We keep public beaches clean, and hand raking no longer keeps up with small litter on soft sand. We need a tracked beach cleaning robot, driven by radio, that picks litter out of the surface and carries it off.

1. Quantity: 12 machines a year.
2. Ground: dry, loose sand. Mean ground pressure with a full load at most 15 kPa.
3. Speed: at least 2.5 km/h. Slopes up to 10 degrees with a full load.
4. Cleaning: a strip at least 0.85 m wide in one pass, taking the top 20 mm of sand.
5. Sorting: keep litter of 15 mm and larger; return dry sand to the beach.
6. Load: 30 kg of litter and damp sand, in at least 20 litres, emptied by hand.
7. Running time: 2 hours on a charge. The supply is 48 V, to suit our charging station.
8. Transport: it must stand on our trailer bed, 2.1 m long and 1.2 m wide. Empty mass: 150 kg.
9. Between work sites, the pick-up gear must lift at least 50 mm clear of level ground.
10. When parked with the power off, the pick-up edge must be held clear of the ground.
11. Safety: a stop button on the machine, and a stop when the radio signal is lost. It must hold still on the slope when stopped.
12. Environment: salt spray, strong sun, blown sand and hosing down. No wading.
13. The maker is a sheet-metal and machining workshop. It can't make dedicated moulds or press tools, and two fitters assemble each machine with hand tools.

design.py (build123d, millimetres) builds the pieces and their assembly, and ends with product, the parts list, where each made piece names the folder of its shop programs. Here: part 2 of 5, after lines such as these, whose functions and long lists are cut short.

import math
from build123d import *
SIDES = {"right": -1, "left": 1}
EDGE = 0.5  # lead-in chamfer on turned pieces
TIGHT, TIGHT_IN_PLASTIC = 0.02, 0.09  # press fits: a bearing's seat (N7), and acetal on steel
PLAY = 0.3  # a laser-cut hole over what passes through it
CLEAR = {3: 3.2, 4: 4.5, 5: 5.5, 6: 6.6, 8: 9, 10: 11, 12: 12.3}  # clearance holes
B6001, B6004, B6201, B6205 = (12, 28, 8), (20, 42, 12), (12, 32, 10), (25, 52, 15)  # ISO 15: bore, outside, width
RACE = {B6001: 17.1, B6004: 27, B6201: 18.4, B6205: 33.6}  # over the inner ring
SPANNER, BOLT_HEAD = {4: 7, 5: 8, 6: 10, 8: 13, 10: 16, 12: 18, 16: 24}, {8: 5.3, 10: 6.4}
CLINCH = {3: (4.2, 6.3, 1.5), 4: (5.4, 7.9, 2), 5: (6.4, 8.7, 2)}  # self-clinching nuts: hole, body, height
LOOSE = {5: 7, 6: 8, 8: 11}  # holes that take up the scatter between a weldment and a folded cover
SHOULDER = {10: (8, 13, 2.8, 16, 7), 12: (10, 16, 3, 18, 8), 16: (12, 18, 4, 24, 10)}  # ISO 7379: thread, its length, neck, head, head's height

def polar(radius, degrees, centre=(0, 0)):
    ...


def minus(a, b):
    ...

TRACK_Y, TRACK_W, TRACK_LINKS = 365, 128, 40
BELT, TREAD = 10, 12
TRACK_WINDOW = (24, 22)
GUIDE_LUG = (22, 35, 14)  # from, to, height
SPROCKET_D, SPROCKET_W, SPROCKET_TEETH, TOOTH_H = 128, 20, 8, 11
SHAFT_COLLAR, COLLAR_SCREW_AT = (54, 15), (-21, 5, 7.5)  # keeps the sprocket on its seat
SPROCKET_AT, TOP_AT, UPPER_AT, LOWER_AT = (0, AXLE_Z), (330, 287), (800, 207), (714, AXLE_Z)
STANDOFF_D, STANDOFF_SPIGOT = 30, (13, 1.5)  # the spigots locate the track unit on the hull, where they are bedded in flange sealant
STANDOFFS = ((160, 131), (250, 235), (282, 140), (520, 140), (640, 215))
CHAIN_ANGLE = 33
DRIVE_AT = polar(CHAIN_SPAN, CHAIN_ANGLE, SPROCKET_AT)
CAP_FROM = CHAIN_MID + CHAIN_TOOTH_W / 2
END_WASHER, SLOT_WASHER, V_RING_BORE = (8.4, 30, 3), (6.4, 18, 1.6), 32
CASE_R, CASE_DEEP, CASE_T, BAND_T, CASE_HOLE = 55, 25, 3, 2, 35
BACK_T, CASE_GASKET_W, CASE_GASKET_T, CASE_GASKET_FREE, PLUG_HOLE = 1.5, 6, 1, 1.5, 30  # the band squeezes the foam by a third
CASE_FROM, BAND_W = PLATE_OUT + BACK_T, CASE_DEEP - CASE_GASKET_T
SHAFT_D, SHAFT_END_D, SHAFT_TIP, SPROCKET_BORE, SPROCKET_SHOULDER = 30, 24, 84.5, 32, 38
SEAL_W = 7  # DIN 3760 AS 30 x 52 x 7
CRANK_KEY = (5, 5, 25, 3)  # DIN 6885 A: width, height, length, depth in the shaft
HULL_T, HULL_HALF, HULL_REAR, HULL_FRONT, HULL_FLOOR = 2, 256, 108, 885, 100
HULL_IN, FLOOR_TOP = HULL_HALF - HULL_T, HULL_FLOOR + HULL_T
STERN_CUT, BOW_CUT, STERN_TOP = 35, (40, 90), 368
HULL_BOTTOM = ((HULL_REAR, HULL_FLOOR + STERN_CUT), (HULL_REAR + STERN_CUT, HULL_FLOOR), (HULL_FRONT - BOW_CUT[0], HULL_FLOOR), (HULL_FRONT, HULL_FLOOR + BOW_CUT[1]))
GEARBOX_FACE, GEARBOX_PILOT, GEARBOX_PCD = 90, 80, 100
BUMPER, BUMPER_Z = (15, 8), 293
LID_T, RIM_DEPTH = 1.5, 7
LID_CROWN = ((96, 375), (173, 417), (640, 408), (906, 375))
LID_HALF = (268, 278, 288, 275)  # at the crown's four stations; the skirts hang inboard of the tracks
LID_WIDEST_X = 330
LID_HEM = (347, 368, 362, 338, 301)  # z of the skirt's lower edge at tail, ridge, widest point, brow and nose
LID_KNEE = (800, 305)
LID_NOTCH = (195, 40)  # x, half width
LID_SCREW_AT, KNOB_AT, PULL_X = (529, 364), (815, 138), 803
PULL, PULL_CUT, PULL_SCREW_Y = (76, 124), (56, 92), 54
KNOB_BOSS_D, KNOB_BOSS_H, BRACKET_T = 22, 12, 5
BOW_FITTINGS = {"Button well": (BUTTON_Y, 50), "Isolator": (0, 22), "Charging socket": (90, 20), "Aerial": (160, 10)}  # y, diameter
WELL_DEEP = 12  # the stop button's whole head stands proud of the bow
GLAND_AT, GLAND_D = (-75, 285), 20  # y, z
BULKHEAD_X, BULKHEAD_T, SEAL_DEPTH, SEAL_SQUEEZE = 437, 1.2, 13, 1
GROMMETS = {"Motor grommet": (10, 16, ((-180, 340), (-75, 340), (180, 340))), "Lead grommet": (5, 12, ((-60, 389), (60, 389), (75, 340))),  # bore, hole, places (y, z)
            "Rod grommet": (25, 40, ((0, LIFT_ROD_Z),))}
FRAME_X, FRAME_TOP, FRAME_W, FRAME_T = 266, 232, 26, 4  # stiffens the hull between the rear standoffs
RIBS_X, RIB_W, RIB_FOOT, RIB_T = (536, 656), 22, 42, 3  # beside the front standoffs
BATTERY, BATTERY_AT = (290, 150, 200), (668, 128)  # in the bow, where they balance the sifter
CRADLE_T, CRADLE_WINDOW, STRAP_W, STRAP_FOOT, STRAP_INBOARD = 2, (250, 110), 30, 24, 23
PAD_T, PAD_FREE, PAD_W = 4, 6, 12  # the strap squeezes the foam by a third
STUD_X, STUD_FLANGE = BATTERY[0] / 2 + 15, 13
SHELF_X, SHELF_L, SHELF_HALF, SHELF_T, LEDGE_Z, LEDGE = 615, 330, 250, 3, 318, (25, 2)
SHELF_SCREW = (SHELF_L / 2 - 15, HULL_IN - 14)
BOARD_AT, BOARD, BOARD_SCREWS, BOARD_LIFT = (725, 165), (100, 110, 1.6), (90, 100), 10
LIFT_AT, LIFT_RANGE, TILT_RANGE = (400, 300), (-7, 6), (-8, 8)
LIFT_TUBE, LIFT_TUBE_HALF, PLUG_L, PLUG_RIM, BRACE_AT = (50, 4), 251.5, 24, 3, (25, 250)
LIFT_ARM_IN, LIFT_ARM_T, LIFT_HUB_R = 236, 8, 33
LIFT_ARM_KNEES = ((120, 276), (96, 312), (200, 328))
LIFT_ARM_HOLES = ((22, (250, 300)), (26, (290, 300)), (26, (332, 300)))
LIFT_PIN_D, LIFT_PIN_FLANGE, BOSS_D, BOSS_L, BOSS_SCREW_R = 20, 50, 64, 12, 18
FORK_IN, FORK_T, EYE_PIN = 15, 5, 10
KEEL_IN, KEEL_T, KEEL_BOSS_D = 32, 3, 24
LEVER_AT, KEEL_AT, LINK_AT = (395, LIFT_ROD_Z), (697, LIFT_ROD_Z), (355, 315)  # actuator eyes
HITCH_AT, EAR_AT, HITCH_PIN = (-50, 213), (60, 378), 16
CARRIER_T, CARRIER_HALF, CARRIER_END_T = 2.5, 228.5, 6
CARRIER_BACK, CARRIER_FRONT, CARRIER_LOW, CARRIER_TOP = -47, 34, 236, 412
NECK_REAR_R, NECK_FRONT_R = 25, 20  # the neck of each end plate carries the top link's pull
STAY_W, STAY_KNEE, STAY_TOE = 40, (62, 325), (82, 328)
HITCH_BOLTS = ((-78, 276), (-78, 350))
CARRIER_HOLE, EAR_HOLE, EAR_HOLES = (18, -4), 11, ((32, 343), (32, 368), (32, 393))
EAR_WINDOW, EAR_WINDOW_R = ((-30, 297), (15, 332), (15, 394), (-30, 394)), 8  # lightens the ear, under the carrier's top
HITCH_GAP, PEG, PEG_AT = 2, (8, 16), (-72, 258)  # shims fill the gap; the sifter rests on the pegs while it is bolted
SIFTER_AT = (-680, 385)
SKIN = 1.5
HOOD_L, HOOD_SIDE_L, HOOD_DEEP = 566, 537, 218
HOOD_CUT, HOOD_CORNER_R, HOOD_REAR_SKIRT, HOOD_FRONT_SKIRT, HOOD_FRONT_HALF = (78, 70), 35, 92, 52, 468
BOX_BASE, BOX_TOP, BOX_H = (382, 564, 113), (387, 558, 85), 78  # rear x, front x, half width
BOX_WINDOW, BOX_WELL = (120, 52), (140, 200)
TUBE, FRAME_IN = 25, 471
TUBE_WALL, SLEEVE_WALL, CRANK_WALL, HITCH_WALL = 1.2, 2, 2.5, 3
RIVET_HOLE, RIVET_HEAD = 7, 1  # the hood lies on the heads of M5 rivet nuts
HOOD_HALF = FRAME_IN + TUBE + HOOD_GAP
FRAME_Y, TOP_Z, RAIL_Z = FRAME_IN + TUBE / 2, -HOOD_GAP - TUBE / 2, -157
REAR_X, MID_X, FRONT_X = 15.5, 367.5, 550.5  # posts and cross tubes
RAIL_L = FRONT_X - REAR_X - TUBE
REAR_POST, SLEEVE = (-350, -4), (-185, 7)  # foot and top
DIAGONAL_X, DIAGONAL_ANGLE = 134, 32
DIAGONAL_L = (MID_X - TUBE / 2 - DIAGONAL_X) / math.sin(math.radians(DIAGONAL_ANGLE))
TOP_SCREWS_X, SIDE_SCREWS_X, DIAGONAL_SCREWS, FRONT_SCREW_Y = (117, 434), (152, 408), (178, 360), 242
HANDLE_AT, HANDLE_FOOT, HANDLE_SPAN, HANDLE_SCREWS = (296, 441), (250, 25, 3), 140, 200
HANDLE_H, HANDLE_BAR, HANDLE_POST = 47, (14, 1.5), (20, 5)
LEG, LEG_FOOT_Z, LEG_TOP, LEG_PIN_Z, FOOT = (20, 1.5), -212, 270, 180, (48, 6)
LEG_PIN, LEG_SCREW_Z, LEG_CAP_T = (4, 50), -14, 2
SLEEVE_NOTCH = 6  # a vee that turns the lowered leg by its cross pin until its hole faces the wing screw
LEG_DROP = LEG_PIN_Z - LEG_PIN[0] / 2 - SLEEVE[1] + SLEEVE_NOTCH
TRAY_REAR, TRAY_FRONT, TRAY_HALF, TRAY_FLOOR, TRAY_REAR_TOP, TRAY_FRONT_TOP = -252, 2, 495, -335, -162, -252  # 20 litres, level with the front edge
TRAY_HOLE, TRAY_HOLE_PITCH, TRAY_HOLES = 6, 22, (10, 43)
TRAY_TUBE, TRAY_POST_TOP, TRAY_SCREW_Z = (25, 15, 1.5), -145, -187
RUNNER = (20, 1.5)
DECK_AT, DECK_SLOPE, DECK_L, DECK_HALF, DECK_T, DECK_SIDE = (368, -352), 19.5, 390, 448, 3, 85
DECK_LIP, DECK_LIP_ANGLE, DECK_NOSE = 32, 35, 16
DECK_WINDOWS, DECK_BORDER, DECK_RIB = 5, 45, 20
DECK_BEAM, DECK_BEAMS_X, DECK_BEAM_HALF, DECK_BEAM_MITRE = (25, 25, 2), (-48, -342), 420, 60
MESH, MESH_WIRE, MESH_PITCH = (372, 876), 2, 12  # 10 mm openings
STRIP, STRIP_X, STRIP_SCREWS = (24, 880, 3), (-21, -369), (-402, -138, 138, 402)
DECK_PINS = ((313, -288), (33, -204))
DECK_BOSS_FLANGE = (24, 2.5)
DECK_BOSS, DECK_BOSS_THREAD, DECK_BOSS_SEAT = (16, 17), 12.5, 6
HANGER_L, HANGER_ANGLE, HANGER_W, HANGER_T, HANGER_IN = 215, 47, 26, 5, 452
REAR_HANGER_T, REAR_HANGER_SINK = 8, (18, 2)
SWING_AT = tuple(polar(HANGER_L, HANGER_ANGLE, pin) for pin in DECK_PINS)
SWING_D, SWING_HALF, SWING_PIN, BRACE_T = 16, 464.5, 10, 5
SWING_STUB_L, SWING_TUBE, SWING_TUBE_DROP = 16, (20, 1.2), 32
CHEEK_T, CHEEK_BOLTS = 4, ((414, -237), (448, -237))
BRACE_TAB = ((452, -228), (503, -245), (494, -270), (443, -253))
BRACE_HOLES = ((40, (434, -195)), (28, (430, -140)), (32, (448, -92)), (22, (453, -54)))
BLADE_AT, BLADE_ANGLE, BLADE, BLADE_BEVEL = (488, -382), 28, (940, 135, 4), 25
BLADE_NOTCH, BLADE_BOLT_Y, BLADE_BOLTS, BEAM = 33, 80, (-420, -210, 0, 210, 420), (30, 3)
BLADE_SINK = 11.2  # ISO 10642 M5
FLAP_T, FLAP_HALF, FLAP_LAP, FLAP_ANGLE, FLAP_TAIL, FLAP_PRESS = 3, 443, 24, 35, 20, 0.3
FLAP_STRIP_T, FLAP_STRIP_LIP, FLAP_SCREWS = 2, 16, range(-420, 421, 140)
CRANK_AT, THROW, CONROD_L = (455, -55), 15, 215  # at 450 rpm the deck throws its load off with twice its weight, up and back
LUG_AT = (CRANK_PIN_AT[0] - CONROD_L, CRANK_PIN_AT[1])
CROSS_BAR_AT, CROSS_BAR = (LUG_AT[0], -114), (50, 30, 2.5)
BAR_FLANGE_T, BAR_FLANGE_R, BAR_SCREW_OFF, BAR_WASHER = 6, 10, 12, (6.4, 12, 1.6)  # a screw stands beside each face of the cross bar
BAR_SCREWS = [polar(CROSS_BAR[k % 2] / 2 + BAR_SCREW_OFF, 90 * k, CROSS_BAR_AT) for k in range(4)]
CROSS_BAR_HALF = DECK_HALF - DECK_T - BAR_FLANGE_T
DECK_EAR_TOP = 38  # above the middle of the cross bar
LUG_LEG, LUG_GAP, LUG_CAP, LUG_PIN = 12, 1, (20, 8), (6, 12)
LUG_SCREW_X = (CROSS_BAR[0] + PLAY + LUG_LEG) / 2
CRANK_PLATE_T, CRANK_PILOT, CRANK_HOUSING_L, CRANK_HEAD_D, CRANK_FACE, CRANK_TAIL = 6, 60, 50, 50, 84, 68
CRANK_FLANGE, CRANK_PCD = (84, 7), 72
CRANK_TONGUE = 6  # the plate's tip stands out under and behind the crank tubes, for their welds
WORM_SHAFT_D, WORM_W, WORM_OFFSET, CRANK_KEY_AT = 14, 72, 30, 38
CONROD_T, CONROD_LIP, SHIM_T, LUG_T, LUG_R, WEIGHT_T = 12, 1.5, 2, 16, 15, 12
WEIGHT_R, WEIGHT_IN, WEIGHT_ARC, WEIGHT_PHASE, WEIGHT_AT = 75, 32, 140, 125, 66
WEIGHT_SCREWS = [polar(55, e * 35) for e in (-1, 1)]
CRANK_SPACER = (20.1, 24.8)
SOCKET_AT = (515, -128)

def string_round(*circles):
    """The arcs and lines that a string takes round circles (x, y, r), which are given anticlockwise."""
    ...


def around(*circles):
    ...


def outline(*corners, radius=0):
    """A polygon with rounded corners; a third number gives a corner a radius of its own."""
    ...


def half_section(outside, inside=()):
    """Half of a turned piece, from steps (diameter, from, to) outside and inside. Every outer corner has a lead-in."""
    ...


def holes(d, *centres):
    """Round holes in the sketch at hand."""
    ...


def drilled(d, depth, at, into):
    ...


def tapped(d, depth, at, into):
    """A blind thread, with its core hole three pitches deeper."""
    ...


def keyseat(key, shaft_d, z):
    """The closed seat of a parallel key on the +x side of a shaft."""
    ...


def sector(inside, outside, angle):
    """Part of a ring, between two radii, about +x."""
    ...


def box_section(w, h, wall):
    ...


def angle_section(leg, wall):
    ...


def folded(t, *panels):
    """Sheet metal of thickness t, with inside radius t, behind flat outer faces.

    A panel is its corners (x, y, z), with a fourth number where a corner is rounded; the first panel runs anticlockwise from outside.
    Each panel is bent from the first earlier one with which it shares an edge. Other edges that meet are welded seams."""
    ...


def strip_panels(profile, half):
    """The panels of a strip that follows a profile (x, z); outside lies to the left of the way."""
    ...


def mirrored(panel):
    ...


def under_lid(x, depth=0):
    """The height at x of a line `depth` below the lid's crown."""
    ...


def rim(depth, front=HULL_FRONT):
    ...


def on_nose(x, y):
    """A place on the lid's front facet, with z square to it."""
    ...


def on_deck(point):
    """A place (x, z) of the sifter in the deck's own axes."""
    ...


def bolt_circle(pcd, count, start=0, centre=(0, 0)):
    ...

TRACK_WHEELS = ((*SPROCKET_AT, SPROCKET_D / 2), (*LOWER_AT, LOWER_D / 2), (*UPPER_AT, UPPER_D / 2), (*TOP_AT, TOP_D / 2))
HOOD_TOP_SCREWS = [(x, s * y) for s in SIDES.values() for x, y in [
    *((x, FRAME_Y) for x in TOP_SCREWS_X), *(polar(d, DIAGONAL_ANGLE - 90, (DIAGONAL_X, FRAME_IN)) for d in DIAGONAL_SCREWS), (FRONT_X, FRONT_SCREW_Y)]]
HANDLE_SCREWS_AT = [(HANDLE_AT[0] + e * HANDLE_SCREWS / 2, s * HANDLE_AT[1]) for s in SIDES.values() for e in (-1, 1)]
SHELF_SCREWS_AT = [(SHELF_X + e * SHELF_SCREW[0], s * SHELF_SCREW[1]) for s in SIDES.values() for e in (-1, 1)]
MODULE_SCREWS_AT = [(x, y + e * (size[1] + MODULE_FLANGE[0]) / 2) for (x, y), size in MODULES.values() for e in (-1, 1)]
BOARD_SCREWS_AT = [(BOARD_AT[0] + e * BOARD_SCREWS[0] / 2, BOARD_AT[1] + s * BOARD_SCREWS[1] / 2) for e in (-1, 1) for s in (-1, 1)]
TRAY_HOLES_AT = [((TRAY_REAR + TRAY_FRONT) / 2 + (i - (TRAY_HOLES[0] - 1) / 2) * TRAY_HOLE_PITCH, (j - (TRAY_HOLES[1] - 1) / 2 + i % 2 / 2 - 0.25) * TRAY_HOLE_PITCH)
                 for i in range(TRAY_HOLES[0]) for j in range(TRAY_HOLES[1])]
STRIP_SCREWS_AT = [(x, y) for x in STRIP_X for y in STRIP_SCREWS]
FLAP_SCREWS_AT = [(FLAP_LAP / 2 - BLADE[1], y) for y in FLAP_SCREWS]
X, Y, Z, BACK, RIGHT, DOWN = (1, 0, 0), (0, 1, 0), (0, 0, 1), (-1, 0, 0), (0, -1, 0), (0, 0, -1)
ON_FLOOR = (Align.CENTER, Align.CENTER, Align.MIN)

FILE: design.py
def make_hull_side():
    with BuildPart() as side:
        with BuildSketch():
            add(outline(*((*p, 2 * HULL_T) for p in HULL_BOTTOM), *rim(RIM_DEPTH)))
            holes(GEARBOX_PILOT + 0.1, DRIVE_AT)
            holes(CLEAR[6], *bolt_circle(GEARBOX_PCD, 4, 45, DRIVE_AT))
            holes(STANDOFF_SPIGOT[0] + 0.1, *STANDOFFS)
            holes(LIFT_PIN_D + 1, LIFT_AT)
        extrude(amount=HULL_T / 2, both=True)
    return side.part


def make_bulkhead():  # shuts the room of the batteries and electrics off from the wet bay
    top, y = under_lid(BULKHEAD_X, RIM_DEPTH), HULL_IN
    side = [(y, FLOOR_TOP), (y, top + RIM_DEPTH - SEAL_DEPTH), (y - HULL_T, top + RIM_DEPTH - SEAL_DEPTH), (y - HULL_T, top)]
    with BuildPart() as bulkhead:
        with BuildSketch():
            add(outline(*side, *((-y, z) for y, z in reversed(side))))
            for _, hole, places in GROMMETS.values():
                holes(hole, *places)
        extrude(amount=BULKHEAD_T)
    return bulkhead.part


def make_hull_frame():
    y, w = HULL_IN, FRAME_W
    with BuildPart() as frame:
        with BuildSketch():
            add(outline((-y, FLOOR_TOP), (y, FLOOR_TOP), (y, FRAME_TOP), (-y, FRAME_TOP)))
            add(outline((w - y, FLOOR_TOP + w), (y - w, FLOOR_TOP + w), (y - w, FRAME_TOP - w), (w - y, FRAME_TOP - w), radius=w), mode=Mode.SUBTRACT)
        extrude(amount=FRAME_T / 2, both=True)
    return frame.part


def make_hull_rib():
    top = LEDGE_Z - LEDGE[0]
    with BuildPart() as rib:
        extrude(outline((0, FLOOR_TOP), (RIB_FOOT, FLOOR_TOP), (RIB_FOOT, FLOOR_TOP + 6, 2), (RIB_W, FLOOR_TOP + 70, 30), (RIB_W, top, 10), (0, top)), RIB_T / 2, both=True)
    return rib.part


def make_keel():  # leads the lift actuator's thrust back to the bulkhead
    x, z = KEEL_AT
    rear, foot = BULKHEAD_X + BULKHEAD_T, HULL_FRONT - BOW_CUT[0] - 3 * HULL_T
    with BuildPart() as keel:
        with BuildSketch():
            add(outline((rear, FLOOR_TOP), (foot, FLOOR_TOP), (foot, FLOOR_TOP + 8), (x, z + 20, 40), (rear, FLOOR_TOP + 20)))
            holes(EYE_PIN + PLAY, KEEL_AT)
        extrude(amount=KEEL_T / 2, both=True)
    return keel.part


def make_keel_boss():
    with BuildPart() as boss:
        revolve(half_section([(KEEL_BOSS_D, FORK_IN, KEEL_IN)], [(EYE_PIN + 0.2, FORK_IN, KEEL_IN)]), Axis.Z)
    return boss.part


def make_pivot_boss():
    with BuildPart() as boss:
        revolve(half_section([(BOSS_D, 0, BOSS_L)], [(LIFT_PIN_D, 0, BOSS_L)]), Axis.Z)
        for x, y in bolt_circle(2 * BOSS_SCREW_R, 2):
            drilled(6, BOSS_L, (x, y, 0), Z)
    return boss.part


def make_lift_pin():
    with BuildPart() as pin:
        revolve(half_section([(LIFT_PIN_D - 0.05, -38, 0), (LIFT_PIN_FLANGE, 0, 5)]), Axis.Z)
        for x, y in bolt_circle(2 * BOSS_SCREW_R, 2):
            drilled(CLEAR[6], 5, (x, y, 0), Z)
    return pin.part


def make_ledge():  # carries the electronics plate
    with BuildPart() as ledge:
        extrude(angle_section(*LEDGE), SHELF_L / 2, both=True)
        for e in (-1, 1):
            drilled(CLEAR[5], LEDGE[1], (HULL_IN - SHELF_SCREW[1], 0, e * SHELF_SCREW[0]), Y)
    return ledge.part


def make_bumper():
    with BuildPart() as bumper:
        Box(*BUMPER, 2 * HULL_HALF)
    return bumper.part


def make_button_well():
    d, floor = BOW_FITTINGS["Button well"][1], -WELL_DEEP - HULL_T
    with BuildPart() as well:
        revolve(half_section([(d, floor, 0)], [(22 + PLAY, floor, -WELL_DEEP), (d - 2 * HULL_T, -WELL_DEEP, 0)]), Axis.Z)
    return well.part


def make_lid_post():
    length = LID_HALF[2] - LID_T - HULL_HALF
    with BuildPart() as post:
        revolve(half_section([(14, 0, length)]), Axis.Z)
        tapped(6, 13, (0, 0, length), DOWN)
    return post.part


def make_knob_bracket():
    wall = on_nose(KNOB_AT[0], 0) * Pos(0, 0, -LID_T - KNOB_BOSS_H)
    reach = (HULL_FRONT - HULL_T - wall.position.X) / wall.x_axis.direction.X
    with BuildPart() as bracket:
        with BuildSketch():
            add(outline((-18, -18, 10), (reach, -30), (reach, 30), (-18, 18, 10)))
            holes(CLEAR[10], (0, 0))
        extrude(amount=-BRACKET_T)
    return bracket.part


def make_knob_boss():
    with BuildPart() as boss:
        Cylinder(KNOB_BOSS_D / 2, KNOB_BOSS_H, align=ON_FLOOR)
        drilled(8, KNOB_BOSS_H, (0, 0, 0), Z)
    return boss.part


def make_lid():
    tail, ridge, brow, nose = [(x, half, z) for (x, z), half in zip(LID_CROWN, LID_HALF)]
    widest = (LID_WIDEST_X, LID_HALF[2], under_lid(LID_WIDEST_X))
    edge = [tail, ridge, widest, brow, nose]
    hem = [(x, y, z) for (x, y, _), z in zip(edge, LID_HEM)]
    knee = (LID_KNEE[0], brow[1] + (nose[1] - brow[1]) * (LID_KNEE[0] - brow[0]) / (nose[0] - brow[0]), LID_KNEE[1])
    notch = [(x, LID_NOTCH[1], under_lid(x)) for x in (tail[0], ridge[0], LID_NOTCH[0])]
    top = [brow, widest, ridge, *notch[1:]]
    half = [[notch[1], ridge, tail, notch[0]],  # tail facet
            [tail, ridge, hem[1], hem[0]], [ridge, widest, hem[2], hem[1]], [widest, brow, hem[3], hem[2]], [brow, nose, hem[4], knee, hem[3]],  # skirts
            [notch[0], tail, hem[0], (tail[0], LID_NOTCH[1], LID_HEM[0])],  # tail flange
            [notch[0], notch[1], (ridge[0], LID_NOTCH[1], ridge[2] - 26), (tail[0], LID_NOTCH[1], LID_HEM[0])]]  # cheek of the notch
    with BuildPart() as lid:
        add(folded(LID_T, top + mirrored(top)[::-1], [brow, nose, *mirrored([nose, brow])], *half, *map(mirrored, half), [nose, hem[4], *mirrored([hem[4], nose])]))
        with Locations(on_nose(PULL_X, 0)):
            Box(*PULL_CUT, 3 * LID_T, mode=Mode.SUBTRACT)
        for s in SIDES.values():
            for at, d in ((on_nose(PULL_X, s * PULL_SCREW_Y), CLEAR[4]), (on_nose(KNOB_AT[0], s * KNOB_AT[1]), LOOSE[8])):
                drilled(d, LID_T, at.position, -at.z_axis.direction)
            drilled(LOOSE[6], LID_T, (LID_SCREW_AT[0], s * LID_HALF[2], LID_SCREW_AT[1]), (0, -s, 0))
    return lid.part


def make_battery_cradle():
    x, y, lip = BATTERY[0] / 2 + CRADLE_T + STRAP_FOOT, BATTERY[1] / 2 + 2 * CRADLE_T, 30
    wall = [(-x, y, 0), (x, y, 0), (x, y, lip, 5), (-x, y, lip, 5)]
    with BuildPart() as cradle:
        add(folded(CRADLE_T, [(-x, -y, 0), (-x, y, 0), (x, y, 0), (x, -y, 0)], wall, mirrored(wall)))
        with BuildSketch():
            RectangleRounded(*CRADLE_WINDOW, 10)
        extrude(amount=CRADLE_T, mode=Mode.SUBTRACT)
        for e in (-1, 1):
            drilled(STUD_FLANGE + 1, CRADLE_T, (e * STUD_X, STRAP_INBOARD, 0), Z)
    return cradle.part


def make_battery_pad():
    with BuildPart() as pad:
        with BuildSketch():
            RectangleRounded(BATTERY[0] - 10, BATTERY[1] - 10, 5)
            RectangleRounded(BATTERY[0] - 10 - 2 * PAD_W, BATTERY[1] - 10 - 2 * PAD_W, 5, mode=Mode.SUBTRACT)
        extrude(amount=PAD_FREE)
    return pad.part


def make_battery_strap():
    x, top = BATTERY[0] / 2 + CRADLE_T, PAD_T + BATTERY[2] + CRADLE_T
    with BuildPart() as strap:
        add(folded(CRADLE_T, *strip_panels([(-x - STRAP_FOOT, CRADLE_T), (-x, CRADLE_T), (-x, top), (x, top), (x, CRADLE_T), (x + STRAP_FOOT, CRADLE_T)], STRAP_W / 2)))
        for e in (-1, 1):
            drilled(CLEAR[6], CRADLE_T, (e * STUD_X, 0, 0), Z)
    return strap.part


def make_electronics_plate():
    with BuildPart() as plate:
        with BuildSketch():
            with Locations((SHELF_X, 0)):
                RectangleRounded(SHELF_L, 2 * SHELF_HALF, 8)
            holes(CLEAR[6], *SHELF_SCREWS_AT)
            holes(CLINCH[4][0], *MODULE_SCREWS_AT)
            holes(CLINCH[3][0], *BOARD_SCREWS_AT)
        extrude(amount=SHELF_T)
    return plate.part


def make_controller_board():
    with BuildPart() as board:
        with BuildSketch():
            Rectangle(*BOARD[:2])
            holes(CLEAR[3], *(minus(at, BOARD_AT) for at in BOARD_SCREWS_AT))
        extrude(amount=BOARD[2])
    return board.part


# ---------------------------------------------------------------- lift and hitch

def make_lift_tube():
    with BuildPart() as tube:
        with BuildSketch():
            Circle(LIFT_TUBE[0] / 2)
            holes(LIFT_TUBE[0] - 2 * LIFT_TUBE[1], (0, 0))
        extrude(amount=LIFT_TUBE_HALF - PLUG_RIM, both=True)
    return tube.part


def make_lift_plug():  # holds a bush in each end of the tube
    d, wall = LIFT_TUBE
    with BuildPart() as plug:
        revolve(half_section([(d - 2 * wall - PLAY, -PLUG_L, -PLUG_RIM), (d - wall, -PLUG_RIM, 0)], [(LIFT_PIN_D + 3, -PLUG_L, 0)]), Axis.Z)
    return plug.part


def make_lift_brace():
    with BuildPart() as brace:
        extrude(box_section(TUBE, TUBE, TUBE_WALL), LIFT_ARM_IN, both=True)
    return brace.part


def make_lift_arm():
    low, neck, high = LIFT_ARM_KNEES
    with BuildPart() as arm:
        with BuildSketch():
            add(outline(polar(22, -67, HITCH_AT), (*low, 60), polar(LIFT_HUB_R, 270, LIFT_AT), polar(LIFT_HUB_R, 90, LIFT_AT), (*high, 100), (*neck, 100), polar(22, 113, HITCH_AT)))
            with Locations(HITCH_AT):
                Circle(22)
            with Locations(LIFT_AT):
                Circle(LIFT_HUB_R)
            holes(LIFT_TUBE[0] + PLAY, LIFT_AT)
            holes(HITCH_PIN + 2, HITCH_AT)
            for d, at in LIFT_ARM_HOLES:
                holes(d, at)
        extrude(amount=LIFT_ARM_T / 2, both=True)
    return arm.part


def make_lift_lever():  # one of a pair, which takes an eye of each actuator
    with BuildPart() as lever:
        with BuildSketch():
            add(around((*LEVER_AT, 15), (*LIFT_AT, LIFT_HUB_R)))
            add(around((*LINK_AT, 15), (*LIFT_AT, LIFT_HUB_R - 2)))
            holes(LIFT_TUBE[0] + PLAY, LIFT_AT)
            holes(EYE_PIN + 0.2, LEVER_AT, LINK_AT)
        extrude(amount=FORK_T / 2, both=True)
    return lever.part


def make_carrier():
    y, inner, front = CARRIER_HALF, CARRIER_HALF - STAY_W, CARRIER_FRONT
    edge = [(CARRIER_BACK, y), (front, y), (front, inner), (front - 10, inner)]
    top = [(x, y, CARRIER_TOP) for x, y in edge]
    stay = [[(x0, inner, z0), (x0, y, z0), (x1, y, z1), (x1, inner, z1)] for (x0, z0), (x1, z1) in (((front, CARRIER_TOP), STAY_KNEE), (STAY_KNEE, STAY_TOE))]
    with BuildPart() as carrier:
        add(folded(CARRIER_T, mirrored(top) + top[::-1], *strip_panels([(CARRIER_BACK, CARRIER_LOW), (CARRIER_BACK, CARRIER_TOP)], y), *stay, *map(mirrored, stay)))
        drilled(CARRIER_HOLE[0], CARRIER_T, (CARRIER_HOLE[1], 0, CARRIER_TOP), DOWN)
    return carrier.part


def make_carrier_end():
    rear, front = HITCH_BOLTS[0][0] - 17, CARRIER_BACK + 14
    with BuildPart() as end:
        with BuildSketch():
            add(outline((rear, CARRIER_LOW + 12, 8), polar(20, 180, HITCH_AT), polar(20, 0, HITCH_AT), (front, CARRIER_TOP - 22, NECK_FRONT_R), (CARRIER_FRONT, CARRIER_TOP - 18, 3),
                        (CARRIER_FRONT, CARRIER_TOP, 3), (CARRIER_BACK, CARRIER_TOP, 6), (CARRIER_BACK, 378, NECK_REAR_R), (rear, 378, 8)))
            with Locations(HITCH_AT):
                Circle(20)
            holes(CLEAR[12], HITCH_AT)
            holes(CLEAR[10], *HITCH_BOLTS)
            holes(PEG[0], PEG_AT)
        extrude(amount=CARRIER_END_T / 2, both=True)
    return end.part


def make_carrier_ear():
    back, under, x = CARRIER_BACK + CARRIER_T, CARRIER_TOP - CARRIER_T, EAR_AT[0]
    with BuildPart() as ear:
        with BuildSketch():
            add(outline((back, CARRIER_LOW + 30), (x + 16, EAR_AT[1] - 18, 12), (x + 16, CARRIER_TOP + 14, 14), (x - 16, CARRIER_TOP + 14, 14), (x - 16, under), (back + 6, under), (back, under - 6)))
            holes(EYE_PIN + 0.2, EAR_AT)
            holes(EAR_HOLE, *EAR_HOLES)
            add(outline(*EAR_WINDOW, radius=EAR_WINDOW_R), mode=Mode.SUBTRACT)
        extrude(amount=FORK_T / 2, both=True)
    return ear.part


# ---------------------------------------------------------------- sifter

def frame_tube(length, *places, d=RIVET_HOLE, wall=TUBE_WALL):
    """Square tube along z from 0, with holes in its +y wall."""
    with BuildPart() as tube:
        extrude(box_section(TUBE, TUBE, wall), length)
        for z in places:
            drilled(d, wall, (0, TUBE / 2, z), RIGHT)
    return tube.part


def make_cross_tube():
    return frame_tube(2 * FRAME_IN)


def make_crank_tube():  # one of two that carry the rear of the crank plate between them
    return frame_tube(FRAME_IN - CRANK_PLATE_T / 2, wall=CRANK_WALL)


def make_front_tube():
    return frame_tube(2 * FRAME_IN, FRAME_IN - FRONT_SCREW_Y, FRAME_IN + FRONT_SCREW_Y, wall=HITCH_WALL)


def make_hitch_tube():
    return frame_tube(2 * FRAME_IN, wall=HITCH_WALL)


def make_top_rail():
    return frame_tube(RAIL_L, *(x - REAR_X - TUBE / 2 for x in TOP_SCREWS_X))


def make_side_rail():
    return frame_tube(RAIL_L, *(x - REAR_X - TUBE / 2 for x in SIDE_SCREWS_X))


def make_rear_post():
    return frame_tube(REAR_POST[1] - REAR_POST[0])


def make_leg_sleeve():
    length, r = SLEEVE[1] - SLEEVE[0], LEG_PIN[0] / 2
    point = length - SLEEVE_NOTCH + r - r * math.sqrt(2)
    with BuildPart() as sleeve:
        add(frame_tube(length, LEG_SCREW_Z - SLEEVE[0], d=CLEAR[5], wall=SLEEVE_WALL))
        extrude(Plane.XZ * outline((0, point, r), (10, point + 10), (-10, point + 10)), TUBE, both=True, mode=Mode.SUBTRACT)
    return sleeve.part


def make_diagonal():  # drilled in both walls, so that it serves either side
    start, end = TUBE * math.tan(math.radians(DIAGONAL_ANGLE)), TUBE * math.tan(math.radians(90 - DIAGONAL_ANGLE))
    with BuildPart() as tube:
        extrude(box_section(TUBE, TUBE, TUBE_WALL), 2 * DIAGONAL_L, both=True)
        extrude(Plane.XZ * outline((-TUBE, -start), (TUBE, start), (TUBE, DIAGONAL_L - end), (-TUBE, DIAGONAL_L + end)), TUBE, both=True, mode=Mode.INTERSECT)
        for z in DIAGONAL_SCREWS:
            drilled(RIVET_HOLE, TUBE, (0, TUBE / 2, z), RIGHT)
    return tube.part


def make_tray_rail():
    with BuildPart() as rail:
        extrude(box_section(*TRAY_TUBE), REAR_X - TUBE / 2 - TRAY_REAR + TRAY_TUBE[1])
    return rail.part


def make_tray_runner():  # carries and guides the tray all the way as it slides out sideways
    with BuildPart() as runner:
        extrude(angle_section(*RUNNER), FRAME_IN, both=True)
    return runner.part


def make_tray_post():
    with BuildPart() as post:
        extrude(box_section(*TRAY_TUBE), TRAY_POST_TOP - TRAY_FLOOR)
        drilled(LOOSE[5], TRAY_TUBE[1], (0, TRAY_TUBE[1] / 2, TRAY_SCREW_Z - TRAY_FLOOR), RIGHT)
    return post.part

def make_hitch_plate():
    bolts = [minus(at, SIFTER_AT) for at in HITCH_BOLTS]
    back, face, front, slot = FRONT_X - TUBE / 2, FRONT_X + TUBE / 2, bolts[0][0] + 19, -HOOD_FRONT_SKIRT - 8
    under, over, low = TOP_Z - TUBE / 2, RAIL_Z + TUBE / 2, RAIL_Z - TUBE / 2
    (peg_x, peg_z), peg = minus(PEG_AT, SIFTER_AT), PEG[0] / 2
    seat = [(peg_x - peg, over + 4, 2), (peg_x - peg, peg_z + peg, 3), (peg_x + peg, peg_z + peg), (front, peg_z + 2 * peg, 3)]  # a ramp leads onto the peg
    with BuildPart() as plate:
        with BuildSketch():
            add(outline((back, over), (face, over), (face, low), (face + 16, low, 6), (face + 36, over + 4), *seat, (front, -6, 6), (face + 16, -6, 6),
                        (face + 16, slot, 6), (face - 2, slot, 6), (face - 2, under), (back, under)))
            holes(CLEAR[10], *bolts)
        extrude(amount=CARRIER_END_T / 2, both=True)
    return plate.part


def make_rear_brace():
    x, low, under = SWING_AT[1][0], RAIL_Z - 6, TOP_Z - TUBE / 2
    with BuildPart() as brace:
        with BuildSketch():
            add(outline((x - 20, low), (x + 20, low), (x + 20, TOP_Z + 6), (x, TOP_Z + 6), (x, under, 2), (x - 20, under), radius=5))
            holes(SWING_PIN + 2, SWING_AT[1])
        extrude(amount=BRACE_T / 2, both=True)
    return brace.part


def make_front_brace():
    (rear, z), (front, _), eye = *CHEEK_BOLTS, SWING_AT[0][0] + 18
    with BuildPart() as brace:
        with BuildSketch():
            add(outline((rear - 16, z - 25), (front + 16, z - 25), (front + 16, z + 25, 40), (eye, RAIL_Z - TUBE / 2, 40), (eye, TOP_Z + 6), (front - 10, TOP_Z + 6), (rear - 16, RAIL_Z, 40), radius=5))
            add(outline(*BRACE_TAB, radius=2))
            for d, at in BRACE_HOLES:
                holes(d, at)
            holes(SWING_PIN + 2, SWING_AT[0])
            holes(CLEAR[8], *CHEEK_BOLTS)
        extrude(amount=BRACE_T / 2, both=True)
    return brace.part


def make_crank_plate():  # the crank tubes butt on its faces and are welded through all round, flush on top, so that all their walls share the rod's moment
    rear, front, top, under, low = MID_X + TUBE / 2, FRONT_X - TUBE / 2, TOP_Z + TUBE / 2, TOP_Z - TUBE / 2, RAIL_Z - 10
    tip = [(rear - TUBE - CRANK_TONGUE, z) for z in (top, under - CRANK_TONGUE)]
    with BuildPart() as plate:
        with BuildSketch():
            add(outline(*tip, (rear + 25, CRANK_AT[1] - 50, 15), (front - 48, CRANK_AT[1] - 50, 15), (front - 40, low), (front, low), (front, top, 0), radius=3))
            holes(CRANK_PILOT + 0.1, CRANK_AT)
            holes(CLEAR[6], *bolt_circle(GEARBOX_PCD, 4, 45, CRANK_AT))
            holes(5, *bolt_circle(CRANK_PCD, 4, 0, CRANK_AT))
            holes(GLAND_D + PLAY, SOCKET_AT)
        extrude(amount=CRANK_PLATE_T / 2, both=True)
    return plate.part


def make_crank_housing():  # two 6004 bearings
    seat, end, bore = B6004[2], CRANK_HOUSING_L, B6004[1] - TIGHT
    with BuildPart() as housing:
        revolve(half_section([(CRANK_PILOT, -2.5, 0), (CRANK_FLANGE[0], 0, CRANK_FLANGE[1]), (56, CRANK_FLANGE[1], end)],
                             [(bore, -2.5, seat), (38, seat, end - seat), (bore, end - seat, end)]), Axis.Z)
        for x, y in bolt_circle(CRANK_PCD, 4):
            drilled(CLEAR[5], CRANK_FLANGE[1], (x, y, 0), Z)
    return housing.part


def make_crank_shaft():
    plate = CRANK_PLATE_T / 2
    shoulder = plate + CRANK_HOUSING_L
    with BuildPart() as shaft:
        revolve(half_section([(WORM_SHAFT_D - 0.02, -CRANK_TAIL, EDGE - plate), (B6004[0], EDGE - plate, shoulder), (26, shoulder, shoulder + 3), (CRANK_HEAD_D, shoulder + 3, CRANK_FACE)]), Axis.Z)
        keyseat(CRANK_KEY, WORM_SHAFT_D, -CRANK_KEY_AT)
        tapped(6, 13, (0, 0, -CRANK_TAIL), Z)
        tapped(10, 18, (THROW, 0, CRANK_FACE), DOWN)
    return shaft.part


def crank_sleeve(length):
    """Backs an inner ring, so that the crank is drawn in by its tail thread with no load on the balls."""
    bore, d = CRANK_SPACER
    with BuildPart() as sleeve:
        revolve(half_section([(d, 0, length)], [(bore, 0, length)]), Axis.Z)
    return sleeve.part


def make_crank_spacer():  # between the two bearings
    return crank_sleeve(CRANK_HOUSING_L - 2 * B6004[2])


def make_crank_collar():  # between the inboard bearing and the gearbox's hollow shaft
    return crank_sleeve(CRANK_PLATE_T)


def make_counterweight():
    with BuildPart() as weight:
        with BuildSketch():
            add(sector(WEIGHT_IN, WEIGHT_R, WEIGHT_ARC))
            Circle(CRANK_HEAD_D / 2 + 10)
            holes(CRANK_HEAD_D + PLAY, (0, 0))
            holes(8, *WEIGHT_SCREWS)
        extrude(amount=WEIGHT_T / 2, both=True)
    return weight.part


def make_weight_segment():  # two are screwed to the counterweight, and overhang the housing
    with BuildPart() as segment:
        with BuildSketch():
            add(sector(WEIGHT_IN, WEIGHT_R, WEIGHT_ARC))
            holes(CLEAR[8], *WEIGHT_SCREWS)
        extrude(amount=WEIGHT_T / 2, both=True)
    return segment.part


def make_con_rod():  # a 6201 bearing in each eye; the lips lie inboard, so that the rod cannot walk off
    eyes = (0, 0), (CONROD_L, 0)
    with BuildPart() as rod:
        with BuildSketch() as shape:
            with Locations(*eyes):
                Circle(B6201[1] / 2 + 8)
            Rectangle(CONROD_L, 20, align=(Align.MIN, Align.CENTER))
            fillet([v for v in shape.vertices() if abs(v.Y) > 1], 20)
        extrude(amount=CONROD_T)
        for x, y in eyes:
            drilled(B6201[1] - TIGHT, CONROD_T, (x, y, CONROD_LIP), Z)
            drilled(B6201[1] - 4, CONROD_T, (x, y, 0), Z)
    return rod.part


def make_deck():
    rear, half, (bar_x, bar_z) = -DECK_L, DECK_HALF, on_deck(CROSS_BAR_AT)
    lip = polar(DECK_LIP, 180 + DECK_LIP_ANGLE, (rear, 0))
    side = [(rear, half, 0), (0, half, 0), (0, half, DECK_NOSE), (-45, half, DECK_SIDE, 10), (bar_x + 90, half, DECK_SIDE, 30), (bar_x + 36, half, bar_z + DECK_EAR_TOP, 15),
            (bar_x - 36, half, bar_z + DECK_EAR_TOP, 15), (bar_x - 90, half, DECK_SIDE, 30), (rear, half, DECK_SIDE, 10)]
    width = (2 * (half - DECK_BORDER) + DECK_RIB) / DECK_WINDOWS
    with BuildPart() as deck:
        add(folded(DECK_T, *strip_panels([(0, 0), (rear, 0), lip], half), *strip_panels([(0, DECK_NOSE), (0, 0)], half), side, mirrored(side)))
        with BuildSketch():
            with Locations((rear / 2, 0)), GridLocations(0, width, 1, DECK_WINDOWS):
                RectangleRounded(DECK_L - 2 * DECK_BORDER, width - DECK_RIB, 10)
            with Locations(*STRIP_SCREWS_AT):
                Circle(CLEAR[5] / 2)
        extrude(amount=DECK_T, mode=Mode.SUBTRACT)
        for x, z in map(on_deck, DECK_PINS):
            drilled(DECK_BOSS[0] + 0.1, 2 * half, (x, -half, z), Y)
        for x, z in map(on_deck, BAR_SCREWS):
            drilled(CLEAR[6], 2 * half, (x, -half, z), Y)
    return deck.part


def make_deck_beam():  # stitch-welded under the floor
    high = DECK_BEAM[1]
    low, top = (DECK_BEAM_HALF + e * high * math.tan(math.radians(DECK_BEAM_MITRE)) for e in (-1, 1))
    with BuildPart() as beam:
        extrude(box_section(*DECK_BEAM), DECK_HALF, both=True)
        extrude(Plane.YZ * outline((-high, -low), (high, -top), (high, top), (-high, low)), DECK_BEAM[0], both=True, mode=Mode.INTERSECT)
    return beam.part


def make_deck_boss():  # nutted through the deck's side; its bore locates the hanger pin's shoulder
    (d, length), (flange, top) = DECK_BOSS, DECK_BOSS_FLANGE
    with BuildPart() as boss:
        revolve(half_section([(d, -length, 0), (flange, 0, top)]), Axis.Z)
        drilled(8, length + top, (0, 0, top), DOWN)
        drilled(SWING_PIN, DECK_BOSS_SEAT, (0, 0, top), DOWN)
    return boss.part


def make_clamp_strip():
    with BuildPart() as strip:
        with BuildSketch():
            RectangleRounded(*STRIP[:2], 3)
            holes(CLEAR[5], *((0, y) for y in STRIP_SCREWS))
        extrude(amount=STRIP[2])
    return strip.part


def make_cross_bar():
    with BuildPart() as bar:
        extrude(box_section(*CROSS_BAR), CROSS_BAR_HALF, both=True)
        drilled(CLEAR[LUG_PIN[0]], CROSS_BAR[2], (0, -CROSS_BAR[1] / 2, CRANK_FACE - LUG_T / 2), Y)
    return bar.part


def make_bar_flange():  # bolts the cross bar to the deck, so that no weld lies where the deck's sides flex
    screws = [minus(at, CROSS_BAR_AT) for at in BAR_SCREWS]
    with BuildPart() as flange:
        with BuildSketch():
            add(around(*((*at, BAR_FLANGE_R) for at in screws)))
            holes(CLEAR[6], *screws)
        extrude(amount=BAR_FLANGE_T)
    return flange.part


def make_rod_lug():  # straddles the cross bar and is clamped, so that no weld lies where the bar bends most
    seat, inner, outer = CROSS_BAR_AT[1] + CROSS_BAR[1] / 2 - LUG_AT[1], LUG_SCREW_X - LUG_LEG / 2, LUG_SCREW_X + LUG_LEG / 2
    foot = seat - CROSS_BAR[1] + LUG_GAP
    side = [(inner, seat, 1), (inner, foot), (outer, foot), (outer, seat + 8, 6), (LUG_R, 0)]
    with BuildPart() as lug:
        with BuildSketch():
            add(outline(*side, *((-x, *rest) for x, *rest in reversed(side))))
            Circle(LUG_R)
            holes(10, (0, 0))
        extrude(amount=LUG_T / 2, both=True)
        for e in (-1, 1):
            tapped(6, 13, (e * LUG_SCREW_X, foot, 0), Y)
    return lug.part


def make_lug_cap():  # its pin sets the lug in line with the crank
    with BuildPart() as cap:
        with BuildSketch():
            RectangleRounded(2 * LUG_SCREW_X + LUG_CAP[0], LUG_CAP[0], 4)
            holes(CLEAR[6], (-LUG_SCREW_X, 0), (LUG_SCREW_X, 0))
            holes(LUG_PIN[0], (0, 0))
        extrude(amount=LUG_CAP[1])
    return cap.part


def hanger_plate(t):
    with BuildPart() as hanger:
        with BuildSketch():
            add(around((0, 0, HANGER_W / 2), (HANGER_L, 0, HANGER_W / 2)))
            holes(SWING_PIN + 2, (0, 0))
            holes(SWING_D + PLAY, (HANGER_L, 0))
        extrude(amount=t / 2, both=True)
    return hanger.part


def make_hanger():
    return hanger_plate(HANGER_T)


def make_rear_hanger():  # takes most of the deck's throw; counterbored so that its pin's head runs clear
    with BuildPart() as hanger:
        add(hanger_plate(REAR_HANGER_T))
        drilled(*REAR_HANGER_SINK, (0, 0, REAR_HANGER_T / 2), DOWN)
    return hanger.part


def make_swing_bar():  # ties a pair of hangers, clear of the crank's weights
    return round_tube(*SWING_TUBE, 2 * HANGER_IN)


def make_swing_stub():
    with BuildPart() as stub:
        Cylinder(SWING_D / 2, SWING_STUB_L, align=ON_FLOOR)
        drilled(8, SWING_STUB_L, (0, 0, 0), Z)
    return stub.part


def make_blade():  # its rear corners lie between the deck's sides
    half, wide, t = BLADE[0] / 2, BLADE[1], BLADE[2]
    side = [(0, half), (BLADE_NOTCH - wide, half, 3), (BLADE_NOTCH - wide, DECK_HALF - 8, 3), (-wide, DECK_HALF - 8, 3)]
    with BuildPart() as blade:
        extrude(outline(*side, *mirrored(side)[::-1]), t)
        extrude(Plane.XZ * outline((0, 0), (0, t), (-t / math.tan(math.radians(BLADE_BEVEL)), t)), half, both=True, mode=Mode.SUBTRACT)
        with Locations(*((-BLADE_BOLT_Y, y, t) for y in BLADE_BOLTS)):
            CounterSinkHole(CLEAR[5] / 2, BLADE_SINK / 2, counter_sink_angle=90)
        for x, y in FLAP_SCREWS_AT:
            drilled(CLEAR[5] + PLAY, t, (x, y, 0), Z)
    return blade.part


def over_blade(height):
    """Where a sheet whose upper face lies so high over the blade begins, and where it turns down over the blade's rear edge."""
    z = BLADE[2] + height
    return (FLAP_LAP - BLADE[1], z), (-BLADE[1] - (height + FLAP_T) * math.tan(math.radians(FLAP_ANGLE / 2)), z)


def make_flap():  # shuts the gap between blade and deck; its tail springs down on the mesh
    start, brow = over_blade(FLAP_T)
    lean = BLADE_ANGLE - DECK_SLOPE
    over_mesh = on_deck(polar(brow[1], 90 - BLADE_ANGLE, polar(brow[0], -BLADE_ANGLE, BLADE_AT)))[1] - DECK_T - 2 * MESH_WIRE
    knee = polar((over_mesh - FLAP_T + FLAP_PRESS) / math.sin(math.radians(FLAP_ANGLE - lean)), 180 + FLAP_ANGLE, brow)
    with BuildPart() as flap:
        add(folded(FLAP_T, *strip_panels([polar(FLAP_TAIL, 180 + lean, knee), knee, brow, start], FLAP_HALF)))
        for x, y in FLAP_SCREWS_AT:
            drilled(CLEAR[5], FLAP_T, (x, y, start[1]), DOWN)
    return flap.part


def make_flap_strip():  # clamps the flap, and its lip bends it down
    start, brow = over_blade(FLAP_T + FLAP_STRIP_T)
    with BuildPart() as strip:
        add(folded(FLAP_STRIP_T, *strip_panels([polar(FLAP_STRIP_LIP, 180 + FLAP_ANGLE, brow), brow, start], FLAP_HALF - 3)))
        for x, y in FLAP_SCREWS_AT:
            drilled(CLEAR[5], FLAP_STRIP_T, (x, y, start[1]), DOWN)
    return strip.part


def make_blade_beam():
    with BuildPart() as beam:
        extrude(angle_section(*BEAM), FRAME_IN, both=True)
        for y in BLADE_BOLTS:
            drilled(CLEAR[5], BEAM[1], (sum(BEAM) / 2, 0, y), Y)
    return beam.part


def make_cheek():
    (rear, z), (front, _) = CHEEK_BOLTS
    x, low = BLADE_AT
    with BuildPart() as cheek:
        with BuildSketch():
            add(outline((rear - 18, z + 17), (rear - 18, low + 32, 15), (rear - 2, low + 3), (x + 6, low, 3), (front + 18, low + 72, 40), (front + 18, z + 17), radius=6))
            holes(CLEAR[8], *CHEEK_BOLTS)
        extrude(amount=CHEEK_T / 2, both=True)
    return cheek.part


def make_hood():
    y, front_y, (cut_x, cut_z), r = HOOD_HALF, HOOD_FRONT_HALF, HOOD_CUT, HOOD_CORNER_R
    edge = [(HOOD_L, front_y, 0), (HOOD_SIDE_L, front_y, 0), (HOOD_SIDE_L, y, 0), (0, y, 0)]
    side = [(0, y, 0), (HOOD_SIDE_L, y, 0), (HOOD_SIDE_L, y, cut_z - HOOD_DEEP, r), (HOOD_SIDE_L - cut_x, y, -HOOD_DEEP, r), (cut_x, y, -HOOD_DEEP, r), (0, y, cut_z - HOOD_DEEP, r)]
    with BuildPart() as hood:
        add(folded(SKIN, edge + mirrored(edge)[::-1], *strip_panels([(0, -HOOD_REAR_SKIRT), (0, 0)], y),
                   *strip_panels([(HOOD_L, 0), (HOOD_L, -HOOD_FRONT_SKIRT)], front_y), side, mirrored(side)))
        with BuildSketch():
            with Locations((CRANK_AT[0] + 10, 0)):
                RectangleRounded(*BOX_WELL, 10)  # the sieve motor stands through it
            with Locations(*HOOD_TOP_SCREWS):
                Circle(LOOSE[5] / 2)
            with Locations(*HANDLE_SCREWS_AT):
                Circle(CLEAR[10] / 2)
        extrude(amount=-SKIN, mode=Mode.SUBTRACT)
        for x in SIDE_SCREWS_X:
            drilled(LOOSE[5], 2 * y, (x, -y, RAIL_Z), Y)
    return hood.part


def make_motor_box():
    ring = lambda rear, front, half, z: [(rear, -half, z), (front, -half, z), (front, half, z), (rear, half, z)]
    top, base = ring(*BOX_TOP, BOX_H), ring(*BOX_BASE, 0.5)
    front = Plane(((BOX_TOP[1] + BOX_BASE[1]) / 2, 0, BOX_H / 2 - 3), x_dir=Y, z_dir=(BOX_H - 0.5, 0, BOX_BASE[1] - BOX_TOP[1]))
    with BuildPart() as box:
        add(folded(SKIN, top, *([top[k - 1], top[k], base[k], base[k - 1]] for k in range(4))))
        with BuildSketch(front):
            RectangleRounded(*BOX_WINDOW, 6)
        extrude(amount=2 * SKIN, both=True, mode=Mode.SUBTRACT)
    return box.part


def make_handle_foot():
    with BuildPart() as foot:
        with BuildSketch():
            RectangleRounded(*HANDLE_FOOT[:2], 3)
            holes(CLEAR[10], (-HANDLE_SCREWS / 2, 0), (HANDLE_SCREWS / 2, 0))
        extrude(amount=HANDLE_FOOT[2])
    return foot.part


def make_handle_post():
    half, high = HANDLE_POST[0] / 2, HANDLE_H - HANDLE_FOOT[2]
    with BuildPart() as post:
        with BuildSketch():
            add(outline((-half, -high), (half, -high), (half, 0), (-half, 0)))
            Circle(half)
        extrude(amount=HANDLE_POST[1] / 2, both=True)
    return post.part


def round_tube(d, wall, length):
    with BuildPart() as tube:
        with BuildSketch():
            Circle(d / 2)
            holes(d - 2 * wall, (0, 0))
        extrude(amount=length)
    return tube.part


def make_handle_bar():
    return round_tube(*HANDLE_BAR, HANDLE_SPAN - HANDLE_POST[1])


def make_leg():
    start = LEG_FOOT_Z + FOOT[1]
    with BuildPart() as leg:
        add(round_tube(*LEG, LEG_TOP - start))
        drilled(LEG_PIN[0], LEG[0], (-LEG[0] / 2, 0, LEG_PIN_Z - start), X)
        drilled(CLEAR[5], LEG[0], (-LEG[0] / 2, 0, LEG_SCREW_Z + LEG_DROP - start), X)  # takes the wing screw's tip when the leg is down
    return leg.part


def make_leg_cap():
    with BuildPart() as cap:
        with BuildSketch():
            Circle(LEG[0] / 2 - EDGE)
        extrude(amount=LEG_CAP_T)
    return cap.part


def make_leg_foot():
    with BuildPart() as foot:
        revolve(half_section([(FOOT[0], 0, FOOT[1]), (LEG[0] - 2 * LEG[1] - PLAY, FOOT[1], FOOT[1] + 8)]), Axis.Z)
    return foot.part


def make_tray():
    y, rear, front = TRAY_HALF, (TRAY_REAR, TRAY_FLOOR), (TRAY_FRONT, TRAY_FLOOR)
    side = [(TRAY_REAR, y, TRAY_FLOOR), (TRAY_FRONT, y, TRAY_FLOOR), (TRAY_FRONT, y, TRAY_FRONT_TOP), (TRAY_REAR, y, TRAY_REAR_TOP)]
    with BuildPart() as tray:
        add(folded(SKIN, *strip_panels([front, rear, (TRAY_REAR, TRAY_REAR_TOP)], y), *strip_panels([(TRAY_FRONT, TRAY_FRONT_TOP), front], y), side, mirrored(side)))
        with Locations(*((*at, TRAY_FLOOR) for at in TRAY_HOLES_AT)):
            Cylinder(TRAY_HOLE / 2, SKIN, align=ON_FLOOR, mode=Mode.SUBTRACT)
        for s in SIDES.values():
            drilled(CLINCH[5][0], SKIN, (TRAY_REAR, s * FRAME_Y, TRAY_SCREW_Z), X)
    return tray.part


# ---------------------------------------------------------------- bought: fasteners and bearings

def hexagon(across_flats, z0, z1, mode=Mode.ADD):
    extrude(Pos(0, 0, z0) * outline(*bolt_circle(across_flats / math.cos(math.pi / 6), 6)), z1 - z0, mode=mode)


def rod(d, z0, z1, mode=Mode.ADD, at=(0, 0)):
    add(Solid.make_cylinder(d / 2, z1 - z0, Plane((*at, z0))), mode=mode)


def make_ring(bore, outside, width):  # washers, shims and plain bushes
    return round_tube(outside, (outside - bore) / 2, width)


def make_socket_screw(d, length):  # ISO 4762
    with BuildPart() as screw:
        rod(d, -length, 0)
        rod({3: 5.5, 4: 7, 5: 8.5, 6: 10, 8: 13, 10: 16}[d], 0, d)
        hexagon(0.8 * d, 0.4 * d, d, Mode.SUBTRACT)
    return screw.part


def make_button_screw(d, length):  # ISO 7380
    r, h = {4: 7.6, 5: 9.5, 6: 10.5, 8: 14}[d] / 2, 0.55 * d
    with BuildPart() as screw:
        revolve(Plane.XZ * outline((0, -length), (d / 2, -length), (d / 2, 0), (r, 0), (r, 0.15 * h), (0.9 * r, 0.4 * h), (0.42 * r, h), (0, h)), Axis.Z)
        hexagon(0.6 * d, 0.4 * h, h, Mode.SUBTRACT)
    return screw.part


def make_countersunk_screw(d, length):  # ISO 10642
    with BuildPart() as screw:
        revolve(Plane.XZ * outline((0, -length), (d / 2, -length), (d / 2, -0.62 * d), (1.12 * d, 0), (0, 0)), Axis.Z)
        hexagon(0.6 * d, -0.4 * d, 0, Mode.SUBTRACT)
    return screw.part


def make_hexagon_bolt(d, length):  # ISO 4017
    with BuildPart() as bolt:
        rod(d, -length, 0)
        hexagon(SPANNER[d], 0, BOLT_HEAD[d])
    return bolt.part


def make_set_screw(d, length):  # ISO 4026
    with BuildPart() as screw:
        revolve(half_section([(d, -length, 0)]), Axis.Z)
        hexagon(d / 2, -0.6 * d, 0, Mode.SUBTRACT)
    return screw.part


def make_nut(d, across_flats, height, collar=0):
    with BuildPart() as nut:
        hexagon(across_flats, 0, height)
        if collar:
            rod(0.9 * across_flats, height, collar)
        rod(d, 0, max(height, collar), Mode.SUBTRACT)
    return nut.part


def make_lock_nut(d):  # ISO 7040
    return make_nut(d, SPANNER[d], *{4: (3.2, 5), 5: (4.7, 6.2), 6: (5.2, 7), 8: (6.8, 9.2), 10: (8.4, 11.4), 12: (10.8, 14.4)}[d])


def make_clinch_nut(d):
    hole, body, height = CLINCH[d]
    with BuildPart() as nut:
        rod(body, 0, height)
        rod(hole, -0.9, 0)
        rod(d, -0.9, height, Mode.SUBTRACT)
    return nut.part


def make_weld_stud():  # M6 x 12
    with BuildPart() as stud:
        rod(STUD_FLANGE, 0, 1)
        rod(5.3, 1, 2)
        rod(6, 2, 12)
    return stud.part


def make_rivet_nut():  # M5, flat head
    with BuildPart() as nut:
        rod(10, 0, RIVET_HEAD)
        rod(RIVET_HOLE, -12, 0)
        rod(5, -12, 0, Mode.SUBTRACT)
        rod(5.6, -6.5, RIVET_HEAD, Mode.SUBTRACT)
    return nut.part


def make_dowel(d, length):
    with BuildPart() as dowel:
        revolve(half_section([(d, 0, length)]), Axis.Z)
    return dowel.part


def make_spring_pin(d, length):  # ISO 8752
    with BuildPart() as pin:
        revolve(half_section([(d, 0, length)], [(0.6 * d, 0, length)]), Axis.Z)
        Box(0.12 * d, d, length, align=(Align.CENTER, Align.MAX, Align.MIN), mode=Mode.SUBTRACT)
    return pin.part


def make_shoulder_screw(d, length):  # ISO 7379
    thread, tail, neck, head, high = SHOULDER[d]
    with BuildPart() as screw:
        revolve(half_section([(thread, -tail, -neck), (0.79 * thread, -neck, 0), (d - 0.02, 0, length), (head, length, length + high)]), Axis.Z)
        hexagon(d / 2, length + 0.4 * high, length + high, Mode.SUBTRACT)
    return screw.part


def make_wing_screw(length):  # DIN 316, M5
    with BuildPart() as screw:
        rod(5, -length, 0)
        Cone(5, 4, 6.5, align=ON_FLOOR)
        for e in (-1, 1):
            extrude(Plane.XZ * around((e * 8.7, 8.7, 4.3), (e * 2.5, 3.5, 2)), 1.2, both=True)
    return screw.part


def make_star_knob():  # 40 mm, with a long shoulder and an M8 x 16 stud
    with BuildPart() as knob:
        with BuildSketch(Plane.XY.offset(23)) as star:
            Circle(20)
            holes(12, *bolt_circle(45, 7, 180 / 7))
            fillet([v for v in star.vertices() if abs(v.Y) > 0.01], 2.4)
        extrude(amount=13)
        Sphere(38, mode=Mode.INTERSECT)
        revolve(Plane.XZ * outline((0, -16), (4, -16), (4, 0), (7, 0), (7, 2), (5.5, 3), (5.5, 15), (11, 23), (0, 23)), Axis.Z)
    return knob.part


def make_flanged_bush(bore, outside, length, flange, flange_t):
    with BuildPart() as bush:
        rod(outside, flange_t - length, 0)
        rod(flange, 0, flange_t)
        rod(bore + 0.06, flange_t - length, flange_t, Mode.SUBTRACT)
    return bush.part


def make_inner_ring(bearing):
    return make_ring(bearing[0], RACE[bearing], bearing[2])


def make_outer_ring(bearing):
    return make_ring(RACE[bearing] + 0.2, *bearing[1:])


def make_shaft_collar():  # slit, with a clamp screw sunk in its rim
    (d, width), (x, seat, z) = SHAFT_COLLAR, COLLAR_SCREW_AT
    with BuildPart() as collar:
        revolve(half_section([(d, 0, width)], [(SHAFT_D, 0, width)]), Axis.Z)
        Box(d / 2, 1.6, width, align=(Align.MAX, Align.CENTER, Align.MIN), mode=Mode.SUBTRACT)
        for size, y, into in ((10.5, seat, Y), (CLEAR[6], 0, Y), (6, 0, RIGHT)):
            drilled(size, d / 2, (x, y, z), into)
    return collar.part


def make_shaft_seal():  # DIN 3760 AS
    r, outside, w = SHAFT_D / 2, B6205[1] / 2, SEAL_W
    with BuildPart() as seal:
        revolve(Plane.XZ * outline((r + 1.5, 0), (outside, 0), (outside, w), (outside - 2.5, w), (outside - 2.5, 2), (r + 2.5, 2), (r + 3, w - 0.5),
                                   (r + 1.5, w - 0.5), (r, 5), (r + 1.4, 1.5), (r, 0.5)), Axis.Z)
    return seal.part


def make_key(key):  # DIN 6885 A; it lies along z, with its underside on x = 0
    width, height, length, _ = key
    with BuildPart() as part:
        with BuildSketch(Plane.YZ):
            SlotOverall(length, width, rotation=90)
        extrude(amount=height)
    return part.part


def make_square_key(key):  # DIN 6885 B
    width, height, length, _ = key
    with BuildPart() as part:
        Box(height, width, length, align=(Align.MIN, Align.CENTER, Align.CENTER))
    return part.part


def make_v_ring():  # VA-32: it is stretched over the shaft cap, and its lip runs on the inside of the case
    r, face = V_RING_BORE / 2, CASE_FROM + CASE_DEEP - CAP_FROM
    with BuildPart() as ring:
        revolve(Plane.XZ * outline((r, 0), (r + 4, 0), (r + 4, 3.5), (r + 1.5, 4), (r + 4.5, face - 0.7), (r + 4, face), (r, 4.5)), Axis.Z)
    return ring.part


def make_blanking_plug(panel):
    r = PLUG_HOLE / 2
    with BuildPart() as plug:
        revolve(Plane.XZ * outline((0, 1.5), (r + 2.5, 1.5, 1), (r + 2.5, 0), (r, 0), (r, -panel), (r + 0.8, -panel), (r - 0.5, -panel - 2), (r - 2, -panel - 2), (r - 2, 0), (0, 0)), Axis.Z)
    return plug.part


def make_post_cap():
    w, h, wall = TRAY_TUBE
    with BuildPart() as cap:
        with BuildSketch():
            RectangleRounded(w, h, wall)
        extrude(amount=2)
        Box(w - 2 * wall + TIGHT_IN_PLASTIC, h - 2 * wall + TIGHT_IN_PLASTIC, 11, align=(Align.CENTER, Align.CENTER, Align.MAX))
    return cap.part


def make_board_standoff():  # M3 x 10 + 6
    with BuildPart() as standoff:
        hexagon(5.5, 0, BOARD_LIFT)
        rod(3, -6, 0)
        rod(3, BOARD_LIFT - 7, BOARD_LIFT, Mode.SUBTRACT)
    return standoff.part


# ---------------------------------------------------------------- bought: drive parts

def make_track():  # endless rubber track, with a window at each pitch for the sprocket's teeth
    loop = lambda grow: [(x, z, r + grow) for x, z, r in TRACK_WHEELS]
    path = Wire(string_round(*loop(BELT / 2)))
    first = path.param_at_point(polar((SPROCKET_D + BELT) / 2, CHAIN_ANGLE + 180, SPROCKET_AT))
    steps = [(first + k / 2 / TRACK_LINKS) % 1 for k in range(2 * TRACK_LINKS)]
    places = [Location(path @ u, math.degrees(math.atan2((path % u).Y, (path % u).X))) for u in steps]
    edge, (lug_in, lug_out, lug_h) = TRACK_W / 2, GUIDE_LUG
    tread = lambda *corners: Solid.extrude_taper(Plane.XZ * outline(*corners), (0, -BELT / 2 - TREAD, 0), 6)
    bar = tread((11, 0), (1, edge - 1), (-11, edge - 1), (-1, 0), (-11, 1 - edge), (1, 1 - edge))
    blocks = [tread(*((u, e * w) for u, w in corners)) for e in (-1, 1) for corners in (((-10, 17), (13, 17), (9, 38), (-14, 38)), ((-15, 45), (8, 45), (5, edge - 1), (-18, edge - 1)))]
    lugs = [Solid.extrude(Pos(0, 0, z) * outline((-13, 0), (13, 0), (7, BELT / 2 + lug_h), (-7, BELT / 2 + lug_h)), (0, 0, lug_out - lug_in)) for z in (lug_in, -lug_out)]
    with BuildPart() as track:
        extrude(around(*loop(BELT)) - around(*loop(0)), edge, both=True)
        add([at * block for at in places[::2] for block in blocks] + [at * piece for at in places[1::2] for piece in (bar, *lugs)])
        with Locations(*places[::2]):
            Box(TRACK_WINDOW[0], 2 * BELT, TRACK_WINDOW[1], mode=Mode.SUBTRACT)
        split(bisect_by=Plane.ZX)  # the tread is pressed flat on the ground
    return track.part
